Subject: A wooden balance bike for our spring range

Hello,

Our toy shops want their own wooden balance bike, without pedals, for children from two years old and up to 30 kg. We expect to sell 20,000 a year and would like to pay no more than 45 euros each, ready to sell.

Small children have to lift it and reach the ground from it. Please keep it under 3.2 kg, with the middle of the saddle no higher than 375 mm at its lowest setting. It should rise by at least 30 mm as the child grows, and a parent should need only hex keys for that. Our display bay takes a bike 860 mm long and 410 mm wide.

It will be left out in the rain and ridden into kerbs, and nobody will pump or oil anything. Reckon with 300 N on the front wheel from ahead, 150 N down on one grip, and 50 kg anywhere on the saddle when a bigger child tries it. Nothing may break.

The steering should turn at least 25 degrees each way, but never beyond 45, so the wheel can't fold under the child. Children will hold it hard against that limit with both hands, about 50 N each. The bike must satisfy EN 71-1. In particular, gaps beside moving parts must be under 5 mm or at least 12 mm, so that no finger is caught.

We also sell grips and horns for 22 mm bar ends, and these should fit. Please include a bell that a two-year-old can ring with a thumb, at 5 N or less.

The bike will be built by a plywood furniture works. Its routers have three axes and reach a board from its two faces only. Metal and plastic parts must arrive ready to fit, as there is nobody to machine them.

Kind regards,
Marta Lindqvist, Buying

# The design

## What the child and the kerb ask for

Four load cases govern:

- **Saddle:** 50 kg is 490 N. The worst place is the tail, about 70 mm behind the saddle's lowest point.
- **Kerb:** 300 N from ahead passes through the front axle.
- **Grip:** 150 N down at its outer end.
- **Steering:** two hands of 50 N at 0.14 m make 14 N·m against the stop.

I add 100 N sideways at a tyre, for turns and falls. The 5/12 mm finger rule shapes the layout as much as the loads do.

## A frame narrow at the nose and wide at the wheel

| Choice | Taken | Rejected, and why |
|---|---|---|
| Frame | Two plates, together at the head, spreading backward | Parallel plates: 40 mm tyre + 2 × 12 mm puts them 64 mm apart. The fork's opening grows to about 128 mm and the fork to 196 mm |
| Steering limit | Pins in slots, shut inside the nose | Fork edge against plate: its 22 mm gap closes to nothing, through the forbidden range |
| Tyre | EVA foam, 250 g/l | Solid rubber: about 0.85 litre a tyre adds nearly 1.5 kg in all, making 4.2 kg. Air tyres need pumping |
| Steering bearing | Two plain acetal bushes | Ball headset: dearer, for a slow swing of 28° each way |

The 255 mm wheels on a 525 mm wheelbase make 780 mm. The steering axis leans 21° and passes through the axle, giving 127.5 × tan 21° = 49 mm of trail to centre the rolling wheel.

The plates are 9 mm birch plywood, flat on a 4 mm steel tab and then bent out 6°. They clear the rear tyre by 15 mm.

## A fork from one board

The fork is a routed 18 mm board with a slot for the wheel and an opening for the frame's nose. An 8 mm rod runs down through fork and nose. A stepped hole and the handlebar trap it, and its knurled top makes it turn with the fork.

The kerb load has a component of 300 × cos 21° = 280 N across the fork. At the opening's foot, 201.5 mm from the axle, that is 56 N·m. Two sides of 34 × 18 mm with rounded edges have a section modulus of about 3,600 mm³, so they see about 16 MPa, against roughly 40 for birch plywood. This is why the fork is widest there, at 134 mm.

The same load puts 280 × 246 mm = 69 N·m on the head joint. Its bolts are 55 mm apart and take 1.25 kN each, or up to 1.4 kN with the direct load.

## A stop that no finger can reach

Two 4 mm pins in the fork, 10.5 mm either side of the rod, swing in curved slots in two steel plates. They meet the slot ends at 28°. At 14 N·m, each of four contacts takes 14 / (4 × 0.0105) = 333 N. Tenons on the head tube key the plates.

Two moulded guards make the nose a barrel that fills the opening with 0.6 to 2 mm to spare. At full lock the opening's sides are still 14 mm from the side plates.

## Saddle heights without a slipping clamp

The plywood post has five holes 20 mm apart, and two M6 bolts pass through a pair 40 mm apart. That gives three settings, each 20 × cos 21° = 18.7 mm higher. Bolts and sleeve nuts have 4 mm sockets, so two hex keys suffice. With the load on the tail at the top setting, 490 N × 112 mm over 40 mm puts 1.4 kN on each bolt. With the direct load, the worse one takes 1.5 kN, or 14 MPa on the post's wood, against roughly 60 under a bolt.

## Wheels that need no machining

The price favours one rim, tyre and hub tube design for both wheels. Each rim is moulded polypropylene with bearing seats formed to size. A tube 0.1 mm longer than the distance between the bearing shoulders keeps the axle's clamping force off the balls. The hub is 40 mm wide, like the tyre, leaving 13 mm to each fork leg.

Under the saddle load, the rear axle carries up to 212 N a side at a lever of 35 mm: 7.4 N·m on a 7.97 mm shank is 150 MPa, against over 500 for drawn C45.

## How each piece is made

| Pieces | Material | Process and what it asks |
|---|---|---|
| Side plates | Birch plywood | Pressed with the bend, routed, drilled on an angle jig, painted |
| Fork, post, handlebar | Birch plywood | Routed from both faces, edge holes by jig, lacquered; cutter-radius corners |
| Saddle base, panel | Birch plywood | Pressed to one large radius, routed |
| Packers | Beech | Sawn from bevelled strip; no feather edge |
| Head tube, tab | S355 | Sawn and milled; stamped; welded, reamed, zinc plated |
| Stop plates | S355 | Stamped, plated; webs over one thickness |
| Rod, pins, rear axle | C45; 23MnB4 pins | Cut from wire; pins hardened, axle shank ground; plated |
| Rims, guards | PP | Moulded; even walls, draft |
| Spacers, bell base | PA6 | Moulded |
| Bell ring; grips | Acetal; TPE | Moulded |
| Tyres, pad | EVA; soft foam | Foamed in shut moulds |
| Saddle cover | PVC | Drawn hot, hem folded under |
| Hub tubes | Aluminium 6063 | Sawn from stock tube |
| Bell spring, dome | 301 stainless; DC01 | Stamped and bent; drawn and painted |

Bought: 608-2RS sealed bearings, flanged bushes, connector bolts, sleeve nuts, cross dowels, screws, and the bell's clamp nut and rivet.

## Building it from the nose outward

1. Put guards, stop plates and bushes on the head tube. Bolt the side plates, with packers and spacers, to its tab.
2. Bolt in the finished saddle, then the rear wheel.
3. Bring the fork over the nose; tap in the rod and drop in the pins.
4. Fit the front wheel.
5. Screw on the handlebar, with bell and grips already fitted. It shuts in rod and pins.

## Check against the request

- **Length, width:** met, 780 of 860 mm, and 369 of 410 mm over the grips.
- **Mass:** 2.74 kg estimated, of 3.2 kg allowed; to be weighed.
- **Saddle:** met, 338 mm at its lowest (limit 375) and 37 mm of rise (30 asked), with hex keys only.
- **Steering angle:** met, 28°, between 25° and 45°. Play and spring may add about 3° under load.
- **Strength:** the sums for fork, post and rear axle hold. The bar sees 20 MPa with 150 N at the grip's end, and the saddle base 23 MPa, against the fork's 40. Still to be worked out before release: the nose's twist under that grip load or 100 N sideways at the tyre, and the wood round head bolts and stop pins. Samples are to be tested.
- **Finger gaps:** 13 mm at the front wheel (about 12.5 with play), 15 mm at the rear and 14 mm beside the nose (about 13 with the steering forced against its stop). Above and below the nose, 4 and 2.5 mm. The drawn gaps keep to the rule, but the 0.5 mm spare at the front wheel must be shown to cover tolerances, or the slot widened. An EN 71-1 sample test remains, with a check of its other clauses.
- **22 mm bar ends:** met, the bar is 22 mm round under the grips.
- **Bell:** the spring needs about 1 N; thumb force, at most 5 N, to be tested.
- **Rain and upkeep:** sealed bearings, plated steel and coated wood; to be tested outdoors.
- **Making:** metal and plastic parts arrive ready to fit; the works must confirm its plate press and edge drill.
- **Price:** not costed; quotes must show it against 45 euros. Shared wheel parts, plain bushes and unmachined rims serve it.

Weak spots:

- The rims' bearing grip depends on moulding accuracy; its press fit needs a sum with tolerance and creep.
- The spacers are held only lightly until the axles clamp them.
- The front axle is a bought bolt with an unground shank, so it fits its bearings more loosely than the rear one.
- The head tube's tenon roots may bed in under hard steering; work out their stress at 7 N·m a plate, and thicken plates and tenons if it's too high.
- The longer spacers may show sink marks.

design.py (build123d, millimetres) builds the pieces and their assembly, and ends with product, the parts list, where each made piece names the folder of its shop programs. Its other words: bodies: what moves as one, the first standing still; joins: how the copies of a body hold; joints: a tree, each at 0 in the pose drawn; after: joints that move first; holds_by: the pair that keeps a setting, or hand, or load; stops: copies that meet at the end of a range; followers: pushed along until they touch; rolls: how it runs on the floor; order: each copy with the way it comes from, and how far; show: about six seconds of the product at work; stands: false if it is held, hung or bolted down; comes_out: pulls right out; along: threaded on before the wire is fixed; limbs: a latch, tab or flap that bends as part of its piece; carries: the load of its use; yearly: how many are made in a year; spec: the ratings, loads, sizes and flows of such a product. Part 1 of 2:

FILE: design.py
"""Wooden balance bike for a child of up to 30 kg."""
from math import cos, degrees, hypot, radians, sin, tan

from build123d import *


WHEELBASE, WHEEL_R, RAKE = 525, 127.5, 21
EDGE_R = 2  # on the edges of plates, fork and post
UP = (Align.CENTER, Align.CENTER, Align.MIN)
DOWN = (Align.CENTER, Align.CENTER, Align.MAX)

# Frame and fork are measured from the front axle: u forward, w up the steering axis.
HEAD = Location((WHEELBASE, 0, WHEEL_R), (0, -RAKE, 0))
SIDE = HEAD * Rot(90, 0, 0)  # x is u, y is w, z points to the rider's right
REAR_AXLE = (-WHEELBASE * cos(radians(RAKE)), WHEELBASE * sin(radians(RAKE)))

# Wheels
TYRE_W, TYRE_R, TREAD_DEPTH, TREADS, TREAD_START = 40, 19, 1.2, 38, -2.6
TREAD = [[(109, 0), (117, 0), (121, -1.5), (124, -1.5), (124, 2), (117, 4.6), (109, 4.6)],  # a leaning lug: radius, angle
         [(109, 5.5), (116, 5.5), (116, 8.6), (109, 8.6)],  # a small block between the lugs
         [(124.5, 2.5), (130, 2.5), (130, 7.5), (124.5, 7.5)]]  # a block across the crown
TYRE_FOAM, PAD_FOAM = 250, 60  # grams a litre: firm EVA, and cushion foam
RIM_R, RIM_IN, RIM_W, WALL = 97.5, 85, 32, 3
BED_R, BED_W = RIM_IN + WALL, RIM_W - 2 * WALL  # tyre channel
TYRE_STRETCH, GRIP_STRETCH = 1, 0.5  # a side
SPOKES, SPOKE_ROOT, SPOKE_TIP, WINDOW_R, WINDOW_CORNERS, LIP = 5, 29, 11, 73, (12, 8), 1.5
SPOKE_ANGLES = (90, 0)  # rear, front
RIB_W, RIB_END, GUSSET_W, RIM_DRAFT = 3.4, 12, (2.2, 1.6), 0.3
HUB_D, HUB_W = 28, 40  # no wider than the tyre, so it too stays over 12 mm clear of the fork's legs and traps no finger
BEARING_BORE, BEARING_D, BEARING_W, INNER_RING_D = 8, 22, 7, 12.5  # ball bearing 608-2RS: greased for life, with a rubber lip seal in each face
HUB_BORE, HUB_SEAT, HUB_LEAD = 20, 21.8, 0.5  # the seats are moulded to size
HUB_SHOULDER = HUB_W / 2 - BEARING_W  # the outer rings are pressed home against it
HUB_WEB_BORE, HUB_WEB_T = 12.6, 1.2  # keeps the loose tube in line for the axle
HUB_TUBE_D, HUB_TUBE_WALL, HUB_TUBE_L = 12, 1.5, 2 * HUB_SHOULDER + 0.1  # longer by the bearings' end play, so the axle never clamps the balls
SPACER_D, SPACER_NOSE, SPACER_BORE, SPACER_AT = 16, 12, 8.2, HUB_TUBE_L / 2 + BEARING_W
SPACER_SUNK, SPIGOT_L, SPACER_PRESS = 2, 3.5, 0.1  # the spacers stay in plates and fork while a wheel goes in
AXLE_D, REAR_AXLE_L, AXLE_THREAD, AXLE_RUNOUT = 7.97, 102, 16, 2  # the shank is ground to h6; once plated, it still slides through the bearings

# Bought connectors: thread, length, head; sleeve nuts also their barrel
HEAD_BOLT, SEAT_BOLT, FRAME_NUT = (6, 12, 14), (6, 60, 14), (6, 17, 14, 8)
AXLE_BOLT, AXLE_NUT = (8, 100, 15), (8, 15, 15, 10)
FORK_SCREW, FORK_NUT = (4, 12, 10), (4, 14, 10, 5)
SOCKET_FLOOR, NUT_FLOOR = 1, 2  # under the head
FRAME_HOLE, AXLE_HOLE, FORK_HOLE, M6_HOLE = 8.2, 10.2, 5.2, 6.5
SEAT_D, SEAT_DEPTH = 16, 1.5  # the sunk seats of the heads

# Side plates: flat on the head tab, then bent outward
PLATE_T, SPLAY, BEND_AT, BEND_R = 9, 6, -60, 150
PLATE_FRONT, PLATE_TOP, PLATE_LOW, PLATE_CORNER = -10, 287.5, 204, 3
CREST, KNEE, TAIL, TAIL_R = (-232, 277), (-211, 198), (-486, 189), 26.5
TAIL_ANGLES = (110, 277.5)
HEAD_W = 246
HEAD_BOLTS = [(-33, HEAD_W + side * 27.5) for side in (1, -1)]
POST_U, POST_PITCH = -278.5, 20
POST_HOLES = [(POST_U, 169 + k * POST_PITCH) for k in range(5)]  # three heights
SEAT_BOLTS = POST_HOLES[2::2]

# Steering head: a tube welded to a tab between the plates
TAB_T, TAB_L, TAB_H, TAB_R, TAB_HOLE = 4, 43, 76, 3, 8.3
TUBE_D, TUBE_L = 14, 87
BUSH_D, BUSH_L, BUSH_FLANGE_D, BUSH_FLANGE = 10, 9.5, 15, 1  # standard flanged plain bearing, in a bore reamed H7
BUSH_PRESS, BUSH_BORE = 0.08, 8.2  # as sold; pressed in, the bore closes to 8.1 and runs free on the plated rod
ROD_D, ROD_L, ROD_CHAMFER, ROD_PLAY = 8, 175, 1, 0.5
ROD_HOLE, ROD_KNURL, DRIFT_HOLE = 7.95, 20, 4  # the rod's knurled top bites in the fork, so it turns in the bushes; a drift drives it out from below
LOCK = 28  # each way
PIN_D, PIN_L, PIN_Y, PIN_HOLE, PIN_PLAY = 4, 153, 10.5, 4.1, 0.2  # the steering stop: a pin each side of the rod swings inside the guards
STOP_W, STOP_L, STOP_T, STOP_R = 19, 32, 2, 2  # a slotted plate on each end of the tube stops both pins
TENON_W, TENON_PLAY, TENON_R = 6, 0.1, 0.8  # the tube's ends key the stop plates
FACE = Plane((0, 0, (TAB_T + PLATE_T) / 2 + BEND_AT * tan(radians(SPLAY)))).rotated((0, SPLAY, 0))  # middle of a plate's splayed part

# Fork
FORK_T, FORK_TOP, FORK_TIP, FORK_CORNER = 18, 344, -19, 4
FORK_NECK, FORK_BELLY, FORK_W, FORK_FLARE, FORK_BLEND = 80, 134, 104, (275, 195, 100), 200  # seen from ahead: widest beside the opening, where it is bent most
SLOT_W, SLOT_TOP = 66, 144  # over 12 mm clear of the tyre
SPIGOT_FLOOR = (FORK_W + SLOT_W) / 2 + SPIGOT_L + 0.5  # from the left edge
OPENING_W, OPENING_R, END_PLAY = 66, 4.5, 1  # its sides stay over 12 mm clear of the side plates at full lock
OPENING_LOW, OPENING_H = HEAD_W - TUBE_L / 2 - BUSH_FLANGE, TUBE_L + 2 * BUSH_FLANGE + END_PLAY
GUARD_GAP, GUARD_WALL, GUARD_DRAFT = 0.6, 1.5, 0.5  # two cups on the head tube, round about the rod, fill the opening at every lock, so that no finger gets into it
GUARD_R, GUARD_L = OPENING_W / 2 - GUARD_GAP, TUBE_L / 2
GUARD_PLAY = 0.15  # round the stop plate and its slots
GUARD_BORE, GUARD_RIB, GUARD_RIBS, GUARD_SLOT = TUBE_D - 0.1, 0.8, (3.5, 17), 12  # the slot clears the tab and its welds
FORK_BOLTS = [(w, side * y) for w, y in ((186, 12), (-10.5, (FORK_W + SLOT_W) / 4)) for side in (-1, 1)]  # they hold the plies together at rod and axle
BAR_SCREWS, BAR_SCREW_L, BAR_SCREW_HEAD, BAR_SCREW_DEPTH = (-22, 22), 50, 13.4, 33
DOWEL_D, DOWEL_L, DOWEL_W = 10, 14, FORK_TOP - 20

# Handlebar and grips: the ends are the standard 22 mm seat for grips and bells
BAR_D, BAR_FRONT, BAR_BACK, SWEEP_AT, SWEEP = 22, 16, -29, 45, 6
BAR_MIDDLE, BAR_WAIST, BAR_BLEND = 14, -3, 30  # where the wide middle runs out
GRIP_AT, GRIP_L, GRIP_END, GRIP_D, COLLAR_D = 34, 105, 3, 27, 34
FINS, FIN_T, FIN_PITCH, FINS_AT = (44, 39, 34), 2.5, 4, 93.5
GRIP_RIBS, GRIP_RIB_R, GRIP_RIB_H = range(10, 90, 8), 1.5, 0.7
HATCHES, HATCH_PITCH, HATCH_W, HATCH_DEPTH, HATCH_R, HATCH_ANGLE = 6, 3.5, 1.4, 0.6, 11, -65
BAR = HEAD * Pos(0, 0, FORK_TOP + BAR_D / 2)
BAR_ENDS = [Pos(0, side * SWEEP_AT) * Rot(0, 0, side * SWEEP) * Rot(-side * 90, 0, 0) for side in (-1, 1)]  # z runs outward

# Saddle, from the lowest point of the base's underside
SADDLE = Pos(155, 0, 322)
SADDLE_REAR, SADDLE_RADII, SADDLE_ANGLES = -95, (34, 135), (60, 123)  # plan
DISH_R, TOP_R, CROWN_R, CUSHION_H, CUSHION_EDGES = 370, 470, 300, 15.5, (7.5, 2.5)
BASE_T, BASE_INSET, COVER_T, HEM = 8, 6, 0.8, 19
PANEL_T, PANEL_INSET = 3, 3.5  # a thin dark panel covers the hem
PANEL_SLOT, PANEL_SLOT_AT = (90, 20, 3.5), 11
POST_T, POST_FOOT, POST_FOOT_R, POST_FOOT_ARC, POST_CORNERS = 18, (-280.5, 181), 21.5, (181, 162), [(-220.5, 314), (-305.5, 335)]
PACKER_W, PACKER_L = 36, 60
BASE_SCREW_L, BASE_SCREW_HEAD, BASE_PILOT, BASE_PILOT_L, BASE_HOLE = 40, 8, 2.8, 42, 4.2
BASE_SCREWS = [Pos(0, 0, DISH_R) * Rot(0, -angle, 0) * Pos(0, 0, BASE_T - 0.2 - DISH_R) for angle in (0, 4)]

# Bell, from the axis of the bar
BELL_AT, BELL_LEAN = 10, 5
BELL = BAR * BAR_ENDS[0] * Pos(0, 0, BELL_AT) * Rot(-90, -BELL_LEAN, 0)
CLAMP_BORE, CLAMP_WALL, CLAMP_W, SLIT, LUG_T, CLAMP_SCREW_X, CLAMP_HOLE = 22.1, 2.5, 10, 2, 3.5, -17, 3.4
BOWL_R, BOWL_LOW, BOWL_TOP, BELL_WALL = 18, 11.5, 16, 1.8
STEM_D, STEM_TOP, STEM_PILOT = 8, 39.5, 2.8
RING_R, RING_H, LOBES, LOBE_R, LOBE_W = 20, 8.5, 12, 22, 4.5
RAMPS, RAMP, RAMP_W, RAMP_H = 6, [(15, 16), (11.3, 43)], 1, 3  # radius, angle
LEAF_T, LEAF_W, LEAF_FOOT, LEAF_HOLE, LEAF_X, LEAF_BEND, LEAF_TIP = 0.3, 6, 12, 3.6, 13.7, 2, 18.8
TONGUE_W = 2  # the leaf's tip is narrow, so that a ramp's nose passes well outside it
HAMMER_Z, HAMMER_HOLE, HAMMER_PAD = 27, 3.1, 9
DOME_D, DOME_T, DOME_LOW, DOME_TOP, DOME_CORNER, DOME_HOLE = 35, 0.8, 23, 43, 6, 3.8
DOME_SEAT, DIMPLE_R, DIMPLE_BENDS = STEM_TOP + LEAF_T, 4.8, (2.4, 1.6)


def polar(radius, angle, centre=(0, 0)):
    return centre[0] + radius * cos(radians(angle)), centre[1] + radius * sin(radians(angle))


def inner_face(u):
    """Distance of a side plate's inner face from the middle of the bike."""
    return TAB_T / 2 + max(BEND_AT - u, 0) * tan(radians(SPLAY))


def head_seat(u):
    """The same for the face that a bolt's head bears on."""
    return round(inner_face(u) + PLATE_T - SEAT_DEPTH, 1)


SPACER_SEAT = round(inner_face(REAR_AXLE[0]) + SPACER_SUNK, 1)  # a seat in each plate, square to the rear axle
REAR_SPACER_L, FRONT_SPACER_L = SPACER_SEAT - SPACER_AT, SLOT_W / 2 - SPACER_AT


def turned(*points):
    """A solid of revolution through (radius, z); a third size rounds that corner."""
    with BuildPart() as part:
        with BuildSketch(Plane.XZ) as section:
            Polygon(*[point[:2] for point in points], align=None)
            for r, z, radius in [point for point in points if len(point) == 3]:
                fillet(section.vertices().sort_by_distance((r, z, 0))[0], radius)
        revolve()
    return part.part


def drilled(d, depth):
    """A blind hole that ends in the drill's point."""
    return turned((0, 0), (d / 2, 0), (d / 2, -depth), (0, -depth - 0.3 * d))


def stroke(points, width, radius=1):
    """A band with round ends along a line with round corners."""
    with BuildSketch() as band:
        with BuildLine(mode=Mode.PRIVATE) as path:
            FilletPolyline(*points, radius=radius) if len(points) > 2 else Line(*points)
        SlotArc(path.wire(), width)
    return band.sketch


# Frame

def plate_outline():
    top, low = (polar(TAIL_R, angle, TAIL) for angle in TAIL_ANGLES)
    with BuildSketch() as outline:
        with BuildLine():
            ThreePointArc(top, CREST, (PLATE_FRONT, PLATE_TOP))
            ThreePointArc(top, polar(TAIL_R, 180, TAIL), low)
            edge = Line(low, KNEE)
            TangentArc(KNEE, (PLATE_FRONT, PLATE_LOW), tangent=edge % 1)
            Line((PLATE_FRONT, PLATE_LOW), (PLATE_FRONT, PLATE_TOP))
        make_face()
        fillet(outline.vertices().group_by(Axis.X)[-1], PLATE_CORNER)
    return outline.sketch


def plate_holes(hand):
    """hand: 1 on the right, where the bolts go in; -1 on the left, where their sleeve nuts sit."""
    return [(HEAD_BOLTS, FRAME_HOLE), (SEAT_BOLTS, M6_HOLE if hand > 0 else FRAME_HOLE), ([REAR_AXLE], AXLE_HOLE)]


def side_plate(hand):
    far = TAIL[0] - 2 * TAIL_R
    with BuildPart() as plate:
        with BuildSketch(Plane.XZ):
            add(stroke([(u, inner_face(u) + PLATE_T / 2) for u in (0, BEND_AT, far)], PLATE_T, BEND_R))
        extrude(amount=-FORK_TOP)
        with BuildSketch(FACE):
            add(plate_outline())
        extrude(amount=2 * PLATE_T, both=True, mode=Mode.INTERSECT)
        rim = plate.faces().filter_by(lambda face: abs(face.normal_at().Z) < 0.5).edges()
        fillet(rim.filter_by(Axis((0, 0, 0), FACE.z_dir), reverse=True), EDGE_R)
        for places, d in plate_holes(hand):
            with Locations(*[(u, w, head_seat(u)) for u, w in places]):
                Cylinder(d / 2, PLATE_T, align=DOWN, mode=Mode.SUBTRACT)
                Cylinder(SEAT_D / 2, PLATE_T, align=UP, mode=Mode.SUBTRACT)
        with Locations((*REAR_AXLE, SPACER_SEAT)):
            Cylinder((SPACER_D - SPACER_PRESS) / 2, PLATE_T, align=DOWN, mode=Mode.SUBTRACT)
    return plate.part


def make_right_plate():
    return side_plate(1)


def make_left_plate():
    return side_plate(-1).mirror(Plane.XZ)


def make_head_tube():
    with BuildPart() as tube:
        Cylinder(TUBE_D / 2, TUBE_L)
        Hole(BUSH_D / 2)
        with Locations((0, 0, -TUBE_L / 2), (0, 0, TUBE_L / 2)), GridLocations(0, TENON_W + TUBE_D, 1, 2):
            Box(TUBE_D, TUBE_D, 2 * STOP_T, mode=Mode.SUBTRACT)
    return tube.part


def make_head_tab():
    with BuildPart() as tab:
        with BuildSketch():
            with Locations((-(TUBE_D + TAB_L) / 2, HEAD_W)):
                RectangleRounded(TAB_L, TAB_H, TAB_R)
            with Locations(*HEAD_BOLTS):
                Circle(TAB_HOLE / 2, mode=Mode.SUBTRACT)
        extrude(amount=TAB_T / 2, both=True)
    return tab.part


def plain_rod(d, length):
    with BuildPart() as rod:
        Cylinder(d / 2, length, align=UP)
        chamfer(rod.edges().filter_by(GeomType.CIRCLE), ROD_CHAMFER)
    return rod.part


def make_steering_rod():
    return plain_rod(ROD_D, ROD_L)


def make_stop_pin():
    return plain_rod(PIN_D, PIN_L)


def pin_slots(grow=0):
    """The pins meet their ends at full lock."""
    swing = LOCK - degrees(PIN_PLAY / PIN_Y)
    with BuildSketch() as slots:
        with BuildLine(mode=Mode.PRIVATE) as path:
            CenterArc((0, 0), PIN_Y, 90 - swing, 2 * swing)
        with PolarLocations(0, 2):
            SlotArc(path.wire(), PIN_D + 2 * (PIN_PLAY + grow))
    return slots.sketch


def stop_outline():
    with BuildSketch() as outline:
        RectangleRounded(STOP_W, STOP_L, STOP_R)
        Circle(BUSH_D / 2 + TENON_PLAY, mode=Mode.SUBTRACT)
        RectangleRounded(TUBE_D + 2 * TENON_PLAY, TENON_W + TENON_PLAY, TENON_R, mode=Mode.SUBTRACT)
        add(pin_slots(), mode=Mode.SUBTRACT)
    return outline.sketch


def make_stop_plate():
    with BuildPart() as plate:
        extrude(stop_outline(), STOP_T)
    return plate.part


def packer_section():
    ends = (-PACKER_W / 2, PACKER_W / 2)
    return [(x, 0) for x in ends] + [(x, inner_face(POST_U + x) - POST_T / 2) for x in ends[::-1]]


def make_seat_packer():
    with BuildPart() as packer:
        with BuildSketch(Plane.XZ):
            Polygon(*packer_section(), align=None)
        extrude(amount=PACKER_L / 2, both=True)
        with GridLocations(0, 2 * POST_PITCH, 1, 2):
            Hole(FRAME_HOLE / 2)
    return packer.part


# Fork and handlebar

def fork_outline():
    half = [(FORK_TOP, FORK_NECK / 2), (FORK_FLARE[0], FORK_BELLY / 2), (FORK_FLARE[1], FORK_BELLY / 2), (FORK_FLARE[2], FORK_W / 2), (FORK_TIP, FORK_W / 2)]
    with BuildSketch() as outline:
        Polygon(*half, *[(w, -y) for w, y in half[::-1]], align=None)
        fillet(outline.vertices().filter_by_position(Axis.X, FORK_FLARE[2], FORK_FLARE[0]), FORK_BLEND)
        with Locations((FORK_TIP, 0)):
            SlotOverall(2 * (SLOT_TOP - FORK_TIP), SLOT_W, mode=Mode.SUBTRACT)
        ends = outline.vertices().group_by(Axis.X)
        fillet(ends[0] + ends[-1], FORK_CORNER)
        with Locations((OPENING_LOW + OPENING_H / 2, 0)):
            RectangleRounded(OPENING_H, OPENING_W, OPENING_R, mode=Mode.SUBTRACT)
    return outline.sketch


def make_fork():
    axle_hole, rod_hole, pin_hole = drilled(AXLE_HOLE, SPIGOT_FLOOR), drilled(ROD_HOLE, ROD_L), drilled(PIN_HOLE, PIN_L)
    with BuildPart() as fork:
        extrude(fork_outline(), FORK_T / 2, both=True)
        fillet(fork.edges().filter_by(Axis.Z, reverse=True), EDGE_R)
        with Locations(*FORK_BOLTS):
            Hole(FORK_HOLE / 2)
        with Locations(*[(DOWEL_W, y) for y in BAR_SCREWS]):
            Hole(DOWEL_D / 2)
        with Locations(Plane.XZ):
            Hole(FRAME_HOLE / 2)
        with Locations(Plane.ZX.offset(FORK_W / 2)):  # for the sleeve nut, and in both legs for the spacers' spigots
            add(axle_hole, mode=Mode.SUBTRACT)
        with Locations(Plane.YZ.offset(FORK_TOP)):
            add(rod_hole, mode=Mode.SUBTRACT)
            Hole(DRIFT_HOLE / 2, FORK_TOP - SLOT_TOP + 1)
            with GridLocations(2 * PIN_Y, 0, 2, 1):
                add(pin_hole, mode=Mode.SUBTRACT)
            with Locations(*[(y, 0) for y in BAR_SCREWS]):
                Hole(M6_HOLE / 2, BAR_SCREW_DEPTH)
    return fork.part


def guard_body(inset=0):
    """A barrel with flats that are flush with the fork's faces, and a recess for the stop plate."""
    r, high = GUARD_R - inset, GUARD_L - inset
    with BuildPart() as body:
        with BuildSketch():
            Rectangle(FORK_T - 2 * inset, OPENING_W)
        extrude(amount=high, taper=GUARD_DRAFT)
        add(turned((0, 0), (r, 0), (r - high * tan(radians(GUARD_DRAFT)), high, OPENING_R - inset), (0, high)), mode=Mode.INTERSECT)
        with Locations((0, 0, high)):
            Box(STOP_W, STOP_L + 2 * (GUARD_PLAY + inset), STOP_T, align=DOWN, mode=Mode.SUBTRACT)
    return body.part


def make_finger_guard():
    inside, bore = GUARD_L - STOP_T - GUARD_WALL, GUARD_BORE / 2
    with BuildPart() as room:
        add(guard_body(GUARD_WALL))
        with BuildSketch():  # the inner ribs back the front flat against the tube, the outer ones tie the flats together
            with Locations(*[(0, side * y) for y in GUARD_RIBS for side in (-1, 1)]):
                Rectangle(FORK_T, GUARD_RIB)
        extrude(amount=inside, taper=-GUARD_DRAFT, mode=Mode.SUBTRACT)
        add(turned((0, 0), (bore + 0.4, 0), (bore, inside), (bore, GUARD_L), (0, GUARD_L)))
        with BuildSketch():
            Rectangle(FORK_T, GUARD_SLOT, align=(Align.MAX, Align.CENTER))
        extrude(amount=inside, taper=GUARD_DRAFT)
        extrude(Pos(0, 0, inside) * pin_slots(GUARD_PLAY), GUARD_WALL, dir=(0, 0, 1))
    return guard_body() - room.part


def bar_outline():
    def on_end(x, run):
        return tuple((BAR_ENDS[1] * Pos(x, 0, run)).position)[:2]

    r, end = BAR_D / 2, GRIP_AT + GRIP_L - GRIP_END
    half = [(BAR_FRONT, BAR_MIDDLE), on_end(r, BAR_WAIST), on_end(r, end), on_end(-r, end), on_end(-r, BAR_WAIST), (BAR_BACK, BAR_MIDDLE)]
    with BuildSketch() as outline:
        Polygon(*half, *[(x, -y) for x, y in half[::-1]], align=None)
        fillet(outline.vertices().filter_by_position(Axis.Y, -SWEEP_AT, SWEEP_AT), BAR_BLEND)
    return outline.sketch


def make_handlebar():
    with BuildPart() as bar:
        extrude(bar_outline(), BAR_D / 2, both=True)
        along = bar.edges().filter_by(Axis.Z, reverse=True).filter_by(lambda edge: abs(edge.center().Y) < SWEEP_AT + GRIP_L)
        fillet(along, BAR_D / 2 - 0.1)
        with Locations(*[(0, y, BAR_D / 2) for y in BAR_SCREWS]):
            CounterSinkHole(M6_HOLE / 2, BAR_SCREW_HEAD / 2, counter_sink_angle=90)
    return bar.part


def make_grip():
    with BuildPart() as grip:
        with BuildSketch(Plane.XZ):
            Rectangle(GRIP_D / 2, GRIP_L, align=Align.MIN)
            discs = [(COLLAR_D, 0)] + [(d, FINS_AT + k * FIN_PITCH) for k, d in enumerate(FINS)]
            for d, z in discs:
                with Locations((0, z)):
                    RectangleRounded(d / 2, FIN_T, 1, align=Align.MIN)
            with Locations(*[(GRIP_D / 2 + GRIP_RIB_H - GRIP_RIB_R, z) for z in GRIP_RIBS]):
                Circle(GRIP_RIB_R)
            Rectangle(BAR_D / 2 - GRIP_STRETCH, GRIP_L - GRIP_END, align=Align.MIN, mode=Mode.SUBTRACT)
        revolve()
        with BuildSketch(Plane.XY.offset(GRIP_L)):
            with GridLocations(HATCH_PITCH, 0, HATCHES, 1):
                Rectangle(HATCH_W, GRIP_D)
            Circle(HATCH_R, mode=Mode.INTERSECT)
        extrude(amount=-HATCH_DEPTH, mode=Mode.SUBTRACT)
    return grip.part


# Saddle

def saddle_plan(grow=0):
    (rear, side), (a, b) = SADDLE_RADII, SADDLE_ANGLES
    nose = side + (rear - side) * sin(radians(a)) / sin(radians(b))
    with BuildSketch() as plan:
        with BuildLine():
            arc = CenterArc((SADDLE_REAR + rear, 0), rear + grow, 180 - a, 2 * a)
            for radius, angle in (side, b - a), (nose, 360 - 2 * b), (side, b - a):
                arc = JernArc(arc @ 1, arc % 1, radius + grow, angle)
        make_face()
    return plan.sketch

def dished(plan, low, high):
    """The plan's part of a layer that follows the curve of the base, from low to high above its underside."""
    with BuildPart() as layer:
        with BuildSketch(Plane.XZ):
            with Locations((0, DISH_R)):
                Circle(DISH_R - low)
                Circle(DISH_R - high, mode=Mode.SUBTRACT)
        extrude(amount=SADDLE_RADII[1], both=True)
        extrude(plan, SADDLE_RADII[1], both=True, mode=Mode.INTERSECT)
    return layer.part


def cushion(grow=0):
    """Base and pad as one shape: hollow along the bike, crowned across it."""
    with BuildPart() as shape:
        add(dished(saddle_plan(grow), -grow, 2 * CUSHION_H))
        with Locations((0, 0, CUSHION_H + TOP_R)):
            Torus(TOP_R + CROWN_R, CROWN_R + grow, rotation=(90, 0, 0), mode=Mode.INTERSECT)
        fillet(shape.faces().filter_by(GeomType.TORUS).edges(), CUSHION_EDGES[0] + grow)
        fillet(shape.faces().filter_by(GeomType.CYLINDER).sort_by(SortBy.AREA)[-1].edges(), CUSHION_EDGES[1] + grow)
    return shape.part


def make_saddle_base():
    with BuildPart() as base:
        add(dished(saddle_plan(-BASE_INSET), 0, BASE_T))
        with Locations(*BASE_SCREWS):
            CounterSinkHole(BASE_HOLE / 2, BASE_SCREW_HEAD / 2, counter_sink_angle=90)
    return base.part


def make_saddle_pad():
    with BuildPart() as pad:
        add(cushion())
        add(dished(saddle_plan(-BASE_INSET), -1, BASE_T), mode=Mode.SUBTRACT)
    return pad.part


def make_saddle_cover():
    with BuildPart() as cover:
        add(cushion(COVER_T))
        add(cushion(), mode=Mode.SUBTRACT)
        add(dished(saddle_plan(-HEM), -BASE_T, BASE_T), mode=Mode.SUBTRACT)
    return cover.part


def panel_outline():
    with BuildSketch() as outline:
        add(saddle_plan(-PANEL_INSET))
        with Locations((PANEL_SLOT_AT, 0)):
            RectangleRounded(*PANEL_SLOT, mode=Mode.SUBTRACT)
    return outline.sketch


def make_saddle_panel():
    return dished(panel_outline(), -COVER_T - PANEL_T, -COVER_T)


def post_outline():
    dish = (SIDE.inverse() * SADDLE * Pos(0, 0, DISH_R)).position
    with BuildSketch() as outline:
        with BuildLine():
            foot = CenterArc(POST_FOOT, POST_FOOT_R, *POST_FOOT_ARC)
            Polyline(foot @ 1, *POST_CORNERS, foot @ 0)
        make_face()
        with Locations((dish.X, dish.Y)):
            Circle(DISH_R, mode=Mode.SUBTRACT)
    return outline.sketch


def make_seat_post():
    with BuildPart() as post:
        extrude(post_outline(), POST_T / 2, both=True)
        rim = post.edges().filter_by(Axis.Z, reverse=True)
        fillet(rim - rim.group_by(Axis.Y)[-1], EDGE_R)  # the top stays square for the saddle
        with Locations(*POST_HOLES):
            Hole(M6_HOLE / 2)
        with Locations(*[SIDE.inverse() * SADDLE * screw for screw in BASE_SCREWS]):
            Hole(BASE_PILOT / 2, BASE_PILOT_L)
    return post.part


# Wheels

def rim_windows():
    with BuildSketch() as windows:
        Circle(WINDOW_R)
        with PolarLocations(0, SPOKES):
            Polygon((0, -SPOKE_ROOT / 2), (WINDOW_R, -SPOKE_TIP / 2), (WINDOW_R, SPOKE_TIP / 2), (0, SPOKE_ROOT / 2), align=None, mode=Mode.SUBTRACT)
        for which, radius in zip((0, -1), WINDOW_CORNERS):
            fillet(windows.vertices().group_by(lambda corner: round(hypot(corner.X, corner.Y)))[which], radius)
    return windows.sketch


def make_rim():
    hub, face, draft = HUB_W / 2, RIM_W / 2, RIM_DRAFT
    with BuildPart() as gusset:
        for z, start, width in zip((0, RIB_END), (WINDOW_R + LIP / 2, RIM_IN - LIP), GUSSET_W):
            with BuildSketch(Plane((start, 0, z))):
                Rectangle(RIM_IN + 1 - start, width, align=(Align.MIN, Align.CENTER))
        loft()
    with BuildPart() as rim:
        with BuildSketch():  # a rib on each spoke, falling from hub to rim
            with PolarLocations((RIM_IN + HUB_D / 2) / 2, SPOKES):
                Rectangle(RIM_IN - HUB_D / 2 + WALL, RIB_W)
        extrude(amount=hub, taper=1.5)
        add(turned((0, 0), (RIM_R, 0), (RIM_R, RIB_END), (0, hub)), mode=Mode.INTERSECT)
        for angle in (120 / SPOKES, 240 / SPOKES):  # two gussets between spokes
            with PolarLocations(0, SPOKES, angle):
                add(gusset.part)
        add(turned((HUB_WEB_BORE / 2, 0), (BED_R, 0), (BED_R, BED_W / 2, 0.8), (RIM_R, BED_W / 2 + draft), (RIM_R, face, 1), (RIM_IN, face, 1), (RIM_IN - draft, WALL / 2, 1),
                   (HUB_D / 2 + draft, WALL / 2, 1), (HUB_D / 2, hub), (HUB_SEAT / 2 + HUB_LEAD, hub), (HUB_SEAT / 2, hub - HUB_LEAD), (HUB_SEAT / 2, HUB_SHOULDER),
                   (HUB_BORE / 2, HUB_SHOULDER), (HUB_BORE / 2 - 0.15, HUB_WEB_T / 2), (HUB_WEB_BORE / 2, HUB_WEB_T / 2)))
        extrude(offset(rim_windows(), LIP, mode=Mode.PRIVATE), WALL / 2 + LIP)
        extrude(rim_windows(), hub, mode=Mode.SUBTRACT)
        mirror(about=Plane.XY)
    return rim.part


def tyre_section(inset):
    with BuildSketch(Plane.XZ) as section:
        with Locations((WHEEL_R - TYRE_R, 0)):
            SlotOverall(TYRE_W - 2 * inset, 2 * (TYRE_R - inset), rotation=90)
        Rectangle(2 * RIM_R, TYRE_W, mode=Mode.SUBTRACT)
        with Locations((BED_R - TYRE_STRETCH, 0)):
            Rectangle(TYRE_R, BED_W, align=(Align.MIN, Align.CENTER))
    return section.sketch


def make_tyre():
    with BuildPart() as tyre:
        with BuildSketch():  # the blocks of the tread draw along the axle
            with PolarLocations(0, TREADS, TREAD_START):
                for corners in TREAD:
                    Polygon(*[polar(*corner) for corner in corners], align=None)
        extrude(amount=TYRE_W, dir=(0, 0, 1), both=True)
        revolve(tyre_section(0), mode=Mode.INTERSECT)
        revolve(tyre_section(TREAD_DEPTH))
    return tyre.part


def make_hub_tube():
    with BuildPart() as tube:
        Cylinder(HUB_TUBE_D / 2, HUB_TUBE_L)
        Hole(HUB_TUBE_D / 2 - HUB_TUBE_WALL)
    return tube.part


def spacer(length, *end):
    """Its nose bears on the inner ring only. end: the rest of the section, from the wide end inward."""
    r = SPACER_D / 2
    return turned((SPACER_BORE / 2, 0), (SPACER_NOSE / 2, 0), (SPACER_NOSE / 2 + 0.1, 1.5, 1), (r - length / 80, 2.5, 1), (r, length - SPACER_SUNK), (r, length), *end)


def make_front_spacer():
    r, tip = (AXLE_HOLE + SPACER_PRESS) / 2, FRONT_SPACER_L + SPIGOT_L
    return spacer(FRONT_SPACER_L, (r, FRONT_SPACER_L), (r, tip - 0.6), (r - 0.2, tip), (SPACER_BORE / 2 + 0.13, tip))


def make_rear_spacer():
    r, floor = AXLE_HOLE / 2, head_seat(REAR_AXLE[0]) - AXLE_NUT[1] - 1 - SPACER_AT  # room for the sleeve nut
    return spacer(REAR_SPACER_L, (r + 0.15, REAR_SPACER_L), (r + 0.05, floor), (SPACER_BORE / 2 + 0.15, floor))


def make_rear_axle():
    end, r = REAR_AXLE_L / 2, AXLE_NUT[0] / 2
    half = [(AXLE_D / 2, end - AXLE_THREAD - AXLE_RUNOUT), (r - 0.4, end - AXLE_THREAD), (r, end - AXLE_THREAD), (r, end - 1), (r - 1, end), (0, end)]
    return turned(*half, *[(x, -z) for x, z in half[::-1]])


# Bell

def make_bell_base():
    band, lug_end = CLAMP_BORE / 2 + CLAMP_WALL, CLAMP_SCREW_X - 4.5
    with BuildPart() as base:
        with BuildSketch(Plane.XZ):
            Circle(band)
            with Locations((lug_end, 0)):
                Rectangle(-lug_end, SLIT + 2 * LUG_T, align=(Align.MIN, Align.CENTER))
                Rectangle(1.6, SLIT / 2 + LUG_T + 3, align=Align.MIN)  # keeps the nut from turning
        extrude(amount=CLAMP_W / 2, both=True, taper=0.5)
        add(turned((0, BOWL_LOW), (BOWL_R - 1.5, BOWL_LOW + 1.5), (BOWL_R, BOWL_TOP), (BOWL_R - BELL_WALL, BOWL_TOP), (BOWL_R - BELL_WALL - 1, BOWL_LOW + 3.3, 1),
                   (STEM_D / 2 + 0.25, BOWL_LOW + 2.4, 1), (STEM_D / 2, STEM_TOP), (0, STEM_TOP)))
        add(turned((0, BOWL_TOP), (STEM_PILOT / 2 - 0.2, BOWL_TOP), (STEM_PILOT / 2, STEM_TOP), (0, STEM_TOP)), mode=Mode.SUBTRACT)
        with BuildSketch(Plane.XZ):
            Circle(CLAMP_BORE / 2)
            Rectangle(2 * BOWL_R, SLIT, align=(Align.MAX, Align.CENTER))
        extrude(amount=CLAMP_W, both=True, mode=Mode.SUBTRACT)
        with Locations((CLAMP_SCREW_X, 0)):
            Cylinder(CLAMP_HOLE / 2, SLIT + 2 * LUG_T, mode=Mode.SUBTRACT)
    return base.part


def make_bell_ring():
    bore, top = STEM_D / 2 + 0.4, STEM_TOP - BOWL_TOP - 0.3
    with BuildPart() as ring:
        with BuildSketch():
            with PolarLocations(LOBE_R - 1.5, LOBES):
                RectangleRounded(3, LOBE_W, 1.2)
        extrude(amount=RING_H - 0.5, taper=1)
        add(turned((bore, 0), (RING_R, 0), (RING_R - 0.15, RING_H), (RING_R - BELL_WALL + 0.15, RING_H), (RING_R - BELL_WALL, BELL_WALL, 0.5),
                   (bore + 1.5, BELL_WALL, 0.8), (bore + 1.1, top), (bore - 0.22, top)))
        with BuildSketch(Plane.XY.offset(BELL_WALL)):  # each ramp bends the spring inward and lets it fly; turned backward, it slips by on the spring's other side
            with PolarLocations(0, RAMPS):
                add(stroke([polar(*point) for point in RAMP], RAMP_W))
        extrude(amount=RAMP_H, taper=1)
    return ring.part


def make_bell_spring():
    middle = STEM_TOP + LEAF_T / 2
    with BuildPart() as leaf:
        with BuildSketch(Plane.XZ):
            add(stroke([(-LEAF_FOOT, middle), (LEAF_X, middle), (LEAF_X, 0)], LEAF_T, LEAF_BEND + LEAF_T / 2))
        extrude(amount=LEAF_FOOT, both=True)
        with BuildSketch(Plane.XY.offset(HAMMER_Z)):
            Circle(LEAF_FOOT / 2)
            Rectangle(BOWL_R, LEAF_W, align=(Align.MIN, Align.CENTER))
            Circle(LEAF_HOLE / 2, mode=Mode.SUBTRACT)
        extrude(amount=DOME_TOP, mode=Mode.INTERSECT)
        with Locations((LEAF_X, 0, LEAF_TIP)):
            Box(LEAF_T, TONGUE_W, HAMMER_Z - LEAF_TIP, align=UP)
        with Locations(Location((LEAF_X, 0, HAMMER_Z), (0, 90, 0))):
            Cylinder(HAMMER_PAD / 2, LEAF_T)
            Hole(HAMMER_HOLE / 2, LEAF_T)
    return leaf.part


def dome_section(grow, low=DOME_LOW):
    """All that lies inside the dome's inner face, moved outward by grow."""
    r, top, seat, slant = DOME_D / 2 - DOME_T + grow, DOME_TOP - DOME_T + grow, DOME_SEAT + grow, grow * tan(radians(22.5))
    with BuildSketch(Plane.XZ) as section:
        foot = DIMPLE_R - slant
        corners = [(foot, seat), (foot + top - seat, top), (r, top)]
        Polygon((0, low), (r, low), *corners[::-1], (0, seat), align=None)
        for corner, radius in zip(corners, (DIMPLE_BENDS[0] - grow, DIMPLE_BENDS[1] + grow, DOME_CORNER - DOME_T + grow)):
            fillet(section.vertices().sort_by_distance((*corner, 0))[0], radius)
    return section.sketch


def make_bell_dome():
    with BuildPart() as dome:
        revolve(dome_section(DOME_T))
        revolve(dome_section(0), mode=Mode.SUBTRACT)
        Hole(DOME_HOLE / 2, DOME_TOP)
    return dome.part


# Bought parts

def make_bolt(d, length, head, barrel=None):
    high = min(2, head / 7)
    with BuildPart() as bolt:
        Cylinder(head / 2, high, align=UP)
        fillet(bolt.edges().sort_by(Axis.Z)[-1], 0.7 * high)
        Cylinder((barrel or d) / 2, length, align=DOWN)
        with BuildSketch(Plane.XY.offset(-SOCKET_FLOOR)):
            RegularPolygon({4: 2.5, 6: 4, 8: 5}[d] / 2, 6, major_radius=False)
        extrude(amount=SOCKET_FLOOR + high, mode=Mode.SUBTRACT)
    return bolt.part


def make_sleeve_nut(d, length, head, barrel):
    with BuildPart() as nut:
        add(make_bolt(d, length, head, barrel))
        with Locations((0, 0, -NUT_FLOOR)):
            Cylinder(d / 2, length, align=DOWN, mode=Mode.SUBTRACT)
    return nut.part


def make_screw(d, length, head, high, sunk=False):
    """A pan head stands on z = 0, a countersunk one lies under it."""
    top = [(d / 2, (d - head) / 2), (head / 2, 0)] if sunk else [(d / 2, 0), (head / 2, 0), (head / 2, high / 2), (head / 3, high)]
    with BuildPart() as screw:
        add(turned((0, -length), (d / 2 - 0.4, -length), (d / 2, 0.6 - length), *top, (0, high)))
        with BuildSketch(Plane.XY.offset(high)):
            if d == 6:
                RegularPolygon(2, 6, major_radius=False)
            else:
                Rectangle(d, d / 4)
                Rectangle(d / 4, d)
        extrude(amount=-0.4 * d, mode=Mode.SUBTRACT)
    return screw.part


def make_cross_dowel():
    with BuildPart() as dowel:
        Cylinder(DOWEL_D / 2 - 0.05, DOWEL_L, rotation=(0, 90, 0))
        Hole(3)
        with Locations((-DOWEL_L / 2, 0)):  # the slot that lines it up
            Box(3, 1.2, DOWEL_D, mode=Mode.SUBTRACT)
    return dowel.part


def make_clamp_nut():
    with BuildPart() as nut:
        with BuildSketch():
            RegularPolygon(2.75, 6, major_radius=False, rotation=30)
            Circle(1.5, mode=Mode.SUBTRACT)
        extrude(amount=2.4)
        add(turned((1.5, 2.4), (2.6, 2.4), (2.6, 4, 0.4), (1.5, 4)))
    return nut.part


def make_hammer():
    half = [(1.5, 0), (2.6, 0), (2.3, 0.9), (1.4, 1.5), (0, 1.8)]
    return turned(*half, *[(r, -LEAF_T - z) for r, z in half[::-1]])


def make_steering_bush():
    bore, r, flange, end = BUSH_BORE / 2, (BUSH_D + BUSH_PRESS) / 2, BUSH_FLANGE_D / 2, BUSH_FLANGE - BUSH_L
    return turned((bore, BUSH_FLANGE, 0.4), (flange, BUSH_FLANGE), (flange, 0), (r, 0), (r, end + 0.8), (r - 0.3, end), (bore, end))


def make_bearing_ring(bore, outside):
    return turned((bore / 2, 0), (outside / 2, 0), (outside / 2, BEARING_W), (bore / 2, BEARING_W))


def right(at, z):
    return SIDE * Pos(*at, z)


def left(at, z):
    return SIDE * Pos(*at, -z) * Rot(180, 0, 0)


if __name__ == "__main__":
    rim, tyre, bush, grip, packer = make_rim(), make_tyre(), make_steering_bush(), make_grip(), make_seat_packer()
    inner, outer = make_bearing_ring(BEARING_BORE, INNER_RING_D), make_bearing_ring(INNER_RING_D + 0.1, BEARING_D)
    frame_nut, axle_nut = make_sleeve_nut(*FRAME_NUT), make_sleeve_nut(*AXLE_NUT)
    sides, hubs = (right, left), (REAR_AXLE, (0, 0))
    wheels = [right(at, 0) * Rot(0, 0, turn - RAKE) for at, turn in zip(hubs, SPOKE_ANGLES)]
    board = HEAD * Rot(0, -90, 0)
    assembly = Compound(children=[
        SIDE * make_right_plate(),  # Right plate-1
        left((0, 0), 0) * make_left_plate(),  # Left plate-1
        HEAD * Pos(0, 0, HEAD_W) * make_head_tube(),  # Head tube-1
        SIDE * make_head_tab(),  # Head tab-1
        *[HEAD * Pos(0, 0, HEAD_W) * Rot(turn, 0, 0) * Pos(0, 0, TUBE_L / 2) * bush for turn in (0, 180)],  # Steering bush
        *[HEAD * Pos(0, 0, HEAD_W) * Rot(turn, 0, 0) * make_finger_guard() for turn in (0, 180)],  # Finger guard
        *[HEAD * Pos(0, 0, HEAD_W) * Rot(turn, 0, 0) * Pos(0, 0, TUBE_L / 2 - STOP_T) * make_stop_plate() for turn in (0, 180)],  # Stop plate
        *[right(at, head_seat(at[0])) * make_bolt(*HEAD_BOLT) for at in HEAD_BOLTS],  # Head bolt
        *[right(at, head_seat(at[0])) * make_bolt(*SEAT_BOLT) for at in SEAT_BOLTS],  # Seat bolt
        *[left(at, head_seat(at[0])) * frame_nut for at in HEAD_BOLTS + SEAT_BOLTS],  # Frame nut
        *[side(POST_HOLES[3], POST_T / 2) * packer for side in sides],  # Seat packer
        SIDE * make_seat_post(),  # Seat post-1
        SADDLE * make_saddle_base(),  # Saddle base-1
        *[SADDLE * at * make_screw(4, BASE_SCREW_L, BASE_SCREW_HEAD, 0, sunk=True) for at in BASE_SCREWS],  # Base screw
        SADDLE * make_saddle_pad(),  # Saddle pad-1
        SADDLE * make_saddle_cover(),  # Saddle cover-1
        SADDLE * make_saddle_panel(),  # Saddle panel-1
        board * make_fork(),  # Fork-1
        *[board * Pos(*at, FORK_T / 2) * make_bolt(*FORK_SCREW) for at in FORK_BOLTS],  # Fork screw
        *[board * Pos(*at, -FORK_T / 2) * Rot(180, 0, 0) * make_sleeve_nut(*FORK_NUT) for at in FORK_BOLTS],  # Fork nut
        HEAD * Pos(0, 0, FORK_TOP - ROD_L - ROD_PLAY) * make_steering_rod(),  # Steering rod-1
        *[HEAD * Pos(0, y, FORK_TOP - PIN_L - ROD_PLAY) * make_stop_pin() for y in (-PIN_Y, PIN_Y)],  # Stop pin
        *[HEAD * Pos(0, y, DOWEL_W) * make_cross_dowel() for y in BAR_SCREWS],  # Cross dowel
        BAR * make_handlebar(),  # Handlebar-1
        *[BAR * Pos(0, y, BAR_D / 2) * make_screw(6, BAR_SCREW_L, BAR_SCREW_HEAD, 0, sunk=True) for y in BAR_SCREWS],  # Bar screw
        *[BAR * end * Pos(0, 0, GRIP_AT) * Rot(0, 0, HATCH_ANGLE) * grip for end in BAR_ENDS],  # Grip
        *[wheel * rim for wheel in wheels],  # Rim
        *[wheel * tyre for wheel in wheels],  # Tyre
        *[wheel * make_hub_tube() for wheel in wheels],  # Hub tube
        *[side(at, HUB_TUBE_L / 2) * inner for at in hubs for side in sides],  # Inner ring
        *[side(at, HUB_SHOULDER) * outer for at in hubs for side in sides],  # Outer ring
        *[side(REAR_AXLE, SPACER_AT) * make_rear_spacer() for side in sides],  # Rear spacer
        *[side((0, 0), SPACER_AT) * make_front_spacer() for side in sides],  # Front spacer
        right(REAR_AXLE, 0) * make_rear_axle(),  # Rear axle-1
        *[side(REAR_AXLE, head_seat(REAR_AXLE[0])) * axle_nut for side in sides],  # Axle nut
        left((0, 0), FORK_W / 2) * axle_nut,  # Axle nut-3
        right((0, 0), FORK_W / 2) * make_bolt(*AXLE_BOLT),  # Front axle-1
        BELL * make_bell_base(),  # Bell base-1
        BELL * Pos(CLAMP_SCREW_X, 0, -SLIT / 2 - LUG_T) * Rot(180, 0, 0) * make_screw(3, 14, 5.6, 2.4),  # Clamp screw-1
        BELL * Pos(CLAMP_SCREW_X, 0, SLIT / 2 + LUG_T) * make_clamp_nut(),  # Clamp nut-1
        BELL * Pos(0, 0, BOWL_TOP) * make_bell_ring(),  # Bell ring-1
        BELL * make_bell_spring(),  # Bell spring-1
        BELL * Pos(LEAF_X + LEAF_T / 2, 0, HAMMER_Z) * Rot(0, 90, 0) * make_hammer(),  # Bell hammer-1

        BELL * make_bell_dome(),  # Bell dome-1
        BELL * Pos(0, 0, DOME_SEAT + DOME_T) * make_screw(3.5, 13, 6.6, 2.9),  # Dome screw-1
    ])


def made(name, material, finish, **more):
    return {name: {"folder": name.lower().replace(" ", "_"), "material": material, "finish": finish, **more}}


def thread(male, d, start, end):
    return {"male": male, "d": d, "pitch": {4: 0.7, 6: 1, 8: 1.25}[d], "from": [0, 0, start], "to": [0, 0, end]}


def connector(name, d, length, head, barrel=None):
    kind, grade, start = ("sleeve nut", "with locking patch", -NUT_FLOOR) if barrel else ("connector bolt", "class 8.8", min(0, 20 - length))
    return {name: {"bought": f"{kind} M{d} x {length}, flat socket head {head}, {grade}", "material": "steel", "finish": "nickel", "threads": [thread(not barrel, d, start, -length)]}}


def copies(name, *numbers):
    return [f"{name}-{n}" for n in numbers]


def way(place, *direction):
    return list((place * Pos(*direction)).position - place.position)


def seat_bolt_joints(n, at):
    # The bolt is off its thread after twelve turns and is then pulled straight out
    nut, bolt = f"seat nut {n}", f"seat bolt {n}"
    return [{"name": nut, "type": "slide", "on": "frame", "moves": nut, "at": at, "axis": LEFT, "range": [0, 2 * FRAME_NUT[1]], "after": {bolt: UNSCREWED}, "comes_out": True},
            {"name": bolt, "type": "screw", "on": nut, "moves": bolt, "at": at, "axis": RIGHT, "pitch": 1, "range": [0, UNSCREWED], "comes_out": True}]


def put(names, direction, travel):
    return {"put": names if isinstance(names, list) else [names], "from": direction, "travel": travel}


def wheel_steps(n):
    # The tyre is stretched warm over the flange
    a, b = 2 * n - 1, 2 * n
    return [{"put": [f"Rim-{n}"]}, put(f"Tyre-{n}", RIGHT, 50), put([f"Inner ring-{a}", f"Outer ring-{a}"], RIGHT, 20), put(f"Hub tube-{n}", LEFT, 50),
            put([f"Inner ring-{b}", f"Outer ring-{b}"], LEFT, 20)]


RIGHT, LEFT = [0, -1, 0], [0, 1, 0]
AHEAD, BEHIND, ABOVE, BELOW = way(HEAD, 1, 0, 0), way(HEAD, -1, 0, 0), way(HEAD, 0, 0, 1), way(HEAD, 0, 0, -1)
BELL_TOP, BELL_FOOT = way(BELL, 0, 0, 1), way(BELL, 0, 0, -1)
OUTWARD = [way(BAR * end, 0, 0, 1) for end in BAR_ENDS]
UNSCREWED = 360 * SEAT_BOLT[1]

product = {
    "name": "Wooden balance bike",
    "yearly": 20000,
    "pieces": {
        **made("Right plate", "plywood", "#dedad3 paint"),
        **made("Left plate", "plywood", "#dedad3 paint"),
        **made("Head tube", "structural steel S355", "zinc steel"),
        **made("Head tab", "structural steel S355", "zinc steel"),
        **made("Steering rod", "steel C45", "zinc steel"),
        **made("Stop pin", "bolt steel 23MnB4", "zinc steel"),  # shut in between its hole's floor and the handlebar
        **made("Stop plate", "structural steel S355", "zinc steel"),  # shut in between the tube's shoulders and the bush's flange
        **made("Seat packer", "beech", "beech"),
        **made("Seat post", "plywood", "beech"),
        **made("Saddle base", "plywood", "maple"),
        **made("Saddle pad", "foam", "grey foam"),
        **made("Saddle cover", "PVC", "#cdd3d3 plastic", set=True, flexible=True),  # imitation leather on a fabric back
        **made("Saddle panel", "plywood", "walnut"),
        **made("Fork", "plywood", "maple"),
        **made("Finger guard", "PP", "#dedad3 plastic"),
        **made("Handlebar", "plywood", "maple"),
        **made("Grip", "TPE", "black rubber"),
        **made("Rim", "PP", "black plastic"),
        **made("Tyre", "foam", "black rubber"),  # closed-cell EVA
        **made("Hub tube", "aluminium 6063-T6", "aluminium"),
        **made("Rear spacer", "PA6", "black plastic"),
        **made("Front spacer", "PA6", "black plastic"),
        **made("Rear axle", "steel C45", "zinc steel", threads=[thread(True, 8, s * (REAR_AXLE_L / 2 - AXLE_THREAD), s * REAR_AXLE_L / 2) for s in (1, -1)]),
        **made("Bell base", "PA6", "black plastic"),
        **made("Bell ring", "acetal (POM)", "black plastic"),
        **made("Bell spring", "stainless spring steel 301", "stainless steel", flexible=True),
        **made("Bell dome", "steel DC01", "black paint"),
        **connector("Head bolt", *HEAD_BOLT), **connector("Seat bolt", *SEAT_BOLT), **connector("Frame nut", *FRAME_NUT),
        **connector("Front axle", *AXLE_BOLT), **connector("Axle nut", *AXLE_NUT),
        **connector("Fork screw", *FORK_SCREW), **connector("Fork nut", *FORK_NUT),
        "Cross dowel": {"bought": f"cross dowel M6, {DOWEL_D} x {DOWEL_L}", "material": "steel", "finish": "zinc steel", "threads": [thread(False, 6, -4, 4)]},
        "Steering bush": {"bought": f"flanged plain bearing {ROD_D} x {BUSH_D} x {BUSH_L}, flange {BUSH_FLANGE_D} x {BUSH_FLANGE}", "material": "acetal (POM)", "finish": "black plastic"},
        "Bar screw": {"bought": f"ISO10642 M6x{BAR_SCREW_L} with locking patch", "finish": "zinc steel"},
        "Base screw": {"bought": f"WOOD 4x{BASE_SCREW_L}"},
        "Inner ring": {"bought": "BEARING 608-2RS", "material": "steel", "finish": "steel"},
        "Outer ring": {"bought": "BEARING 608-2RS", "material": "steel", "finish": "steel"},
        "Clamp screw": {"bought": "ISO7045 M3x14"},
        "Clamp nut": {"bought": "ISO10511 M3"},
        "Bell hammer": {"bought": f"RIVET 3x{LEAF_T}"},
        "Dome screw": {"bought": "TAPPING 3.5x13", "finish": "black zinc flake"},  # rain stands in the dome's dimple
    },
    "bodies": {
        "frame": ["Right plate-1"],
        "steering": ["Fork-1", "Steering rod-1", "Handlebar-1", "Front axle-1", "Axle nut-3", "Hub tube-2", *copies("Inner ring", 3, 4),
                     *[copy for name in ("Fork screw", "Fork nut") for copy in copies(name, 1, 2, 3, 4)],
                     *[copy for name in ("Stop pin", "Cross dowel", "Bar screw", "Grip", "Front spacer") for copy in copies(name, 1, 2)],
                     "Bell base-1", "Clamp screw-1", "Clamp nut-1", "Bell spring-1", "Bell hammer-1", "Bell dome-1", "Dome screw-1"],
        "rear wheel": ["Rim-1", "Tyre-1", *copies("Outer ring", 1, 2)],
        "front wheel": ["Rim-2", "Tyre-2", *copies("Outer ring", 3, 4)],
        "bell ring": ["Bell ring-1"],
        "saddle": ["Seat post-1", "Saddle base-1", *copies("Base screw", 1, 2), "Saddle pad-1", "Saddle cover-1", "Saddle panel-1"],
        "seat bolt 1": ["Seat bolt-1"], "seat bolt 2": ["Seat bolt-2"], "seat nut 1": ["Frame nut-3"], "seat nut 2": ["Frame nut-4"],
    },
    "joins": [
        ["Head tab-1", "Head tube-1", "weld"],  # a MIG fillet each side
        *[[f"Steering bush-{n}", "Head tube-1", "press"] for n in (1, 2)],  # the fork shuts their flanges in
        ["Seat packer-1", "Right plate-1", "glue"], ["Seat packer-2", "Left plate-1", "glue"],
        ["Saddle base-1", "Seat post-1", "glue"], ["Saddle pad-1", "Saddle base-1", "glue"],
        ["Saddle cover-1", "Saddle base-1", "glue"], ["Saddle panel-1", "Saddle cover-1", "glue"],
        *[[f"Finger guard-{n}", "Head tube-1", "press"] for n in (1, 2)],  # the stop plates shut them in and keep them from turning
        ["Steering rod-1", "Fork-1", "press"],  # by its knurl; it is also shut in between the hole's floor and the handlebar
        ["Rear spacer-1", "Right plate-1", "press"], ["Rear spacer-2", "Left plate-1", "press"],  # the axles then clamp all four spacers
        *[[f"Front spacer-{n}", "Fork-1", "press"] for n in (1, 2)],
        *[[f"Grip-{n}", "Handlebar-1", "press"] for n in (1, 2)],  # grips are stretched on, and so are the tyres, which the rims' channels shut in
        *[[f"Outer ring-{n}", f"Rim-{(n + 1) // 2}", "press"] for n in (1, 2, 3, 4)],  # each bearing is also shut in between shoulder and spacer
        ["Bell base-1", "Handlebar-1", "clamp"], ["Bell hammer-1", "striker", "stake"],
    ],
    "joints": [
        {"name": "steer", "type": "hinge", "on": "frame", "moves": "steering", "at": list((HEAD * Pos(0, 0, HEAD_W)).position), "axis": ABOVE, "range": [-LOCK, LOCK], "holds_by": "hand"},
        {"name": "rear wheel", "type": "hinge", "on": "frame", "moves": "rear wheel", "at": [0, 0, WHEEL_R], "axis": LEFT},
        {"name": "front wheel", "type": "hinge", "on": "steering", "moves": "front wheel", "at": [WHEELBASE, 0, WHEEL_R], "axis": LEFT},
        {"name": "bell", "type": "hinge", "on": "steering", "moves": "bell ring", "at": list((BELL * Pos(0, 0, BOWL_TOP)).position), "axis": BELL_FOOT},  # it rings this way, and only clicks backward
        *[joint for n, at in enumerate(SEAT_BOLTS, 1) for joint in seat_bolt_joints(n, list(right(at, 0).position))],
        {"name": "saddle", "type": "slide", "on": "frame", "moves": "saddle", "at": list(right(POST_HOLES[3], 0).position), "axis": ABOVE, "range": [0, 2 * POST_PITCH],
         "after": {f"seat bolt {n}": UNSCREWED for n in (1, 2)}, "comes_out": True, "holds_by": ["Seat packer-1", "Seat post-1"]},  # the bolts fit at three heights only
    ],
    "stops": [{"joint": "steer", "at": LOCK, "between": ["Stop pin-2", "Stop plate-1"]}, {"joint": "steer", "at": -LOCK, "between": ["Stop pin-1", "Stop plate-1"]}],  # at either lock, both pins meet both plates
    "limbs": [{"name": "striker", "of": "Bell spring-1", "box": [[LEAF_X - 3, -LEAF_W, BOWL_TOP], [LEAF_X + 3, LEAF_W, STEM_TOP - LEAF_BEND]],
               "at": list((BELL * Pos(LEAF_X, 0, STEM_TOP - LEAF_BEND)).position), "axis": way(BELL, 0, 1, 0), "range": [0, 12], "with": ["Bell hammer-1"]}],  # its top arm bends too, and it swings past 0 to strike the dome
    "followers": [{"joint": "striker", "between": ["striker", "Bell ring-1"], "toward": -1}],
    "rolls": {"along": [1, 0, 0], "wheels": [["front wheel", "Tyre-2"], ["rear wheel", "Tyre-1"]]},
    "stands": False,  # on two wheels, it is held up by its rider
    "carries": [{"on": ["Saddle cover-1"], "newtons": 300}],
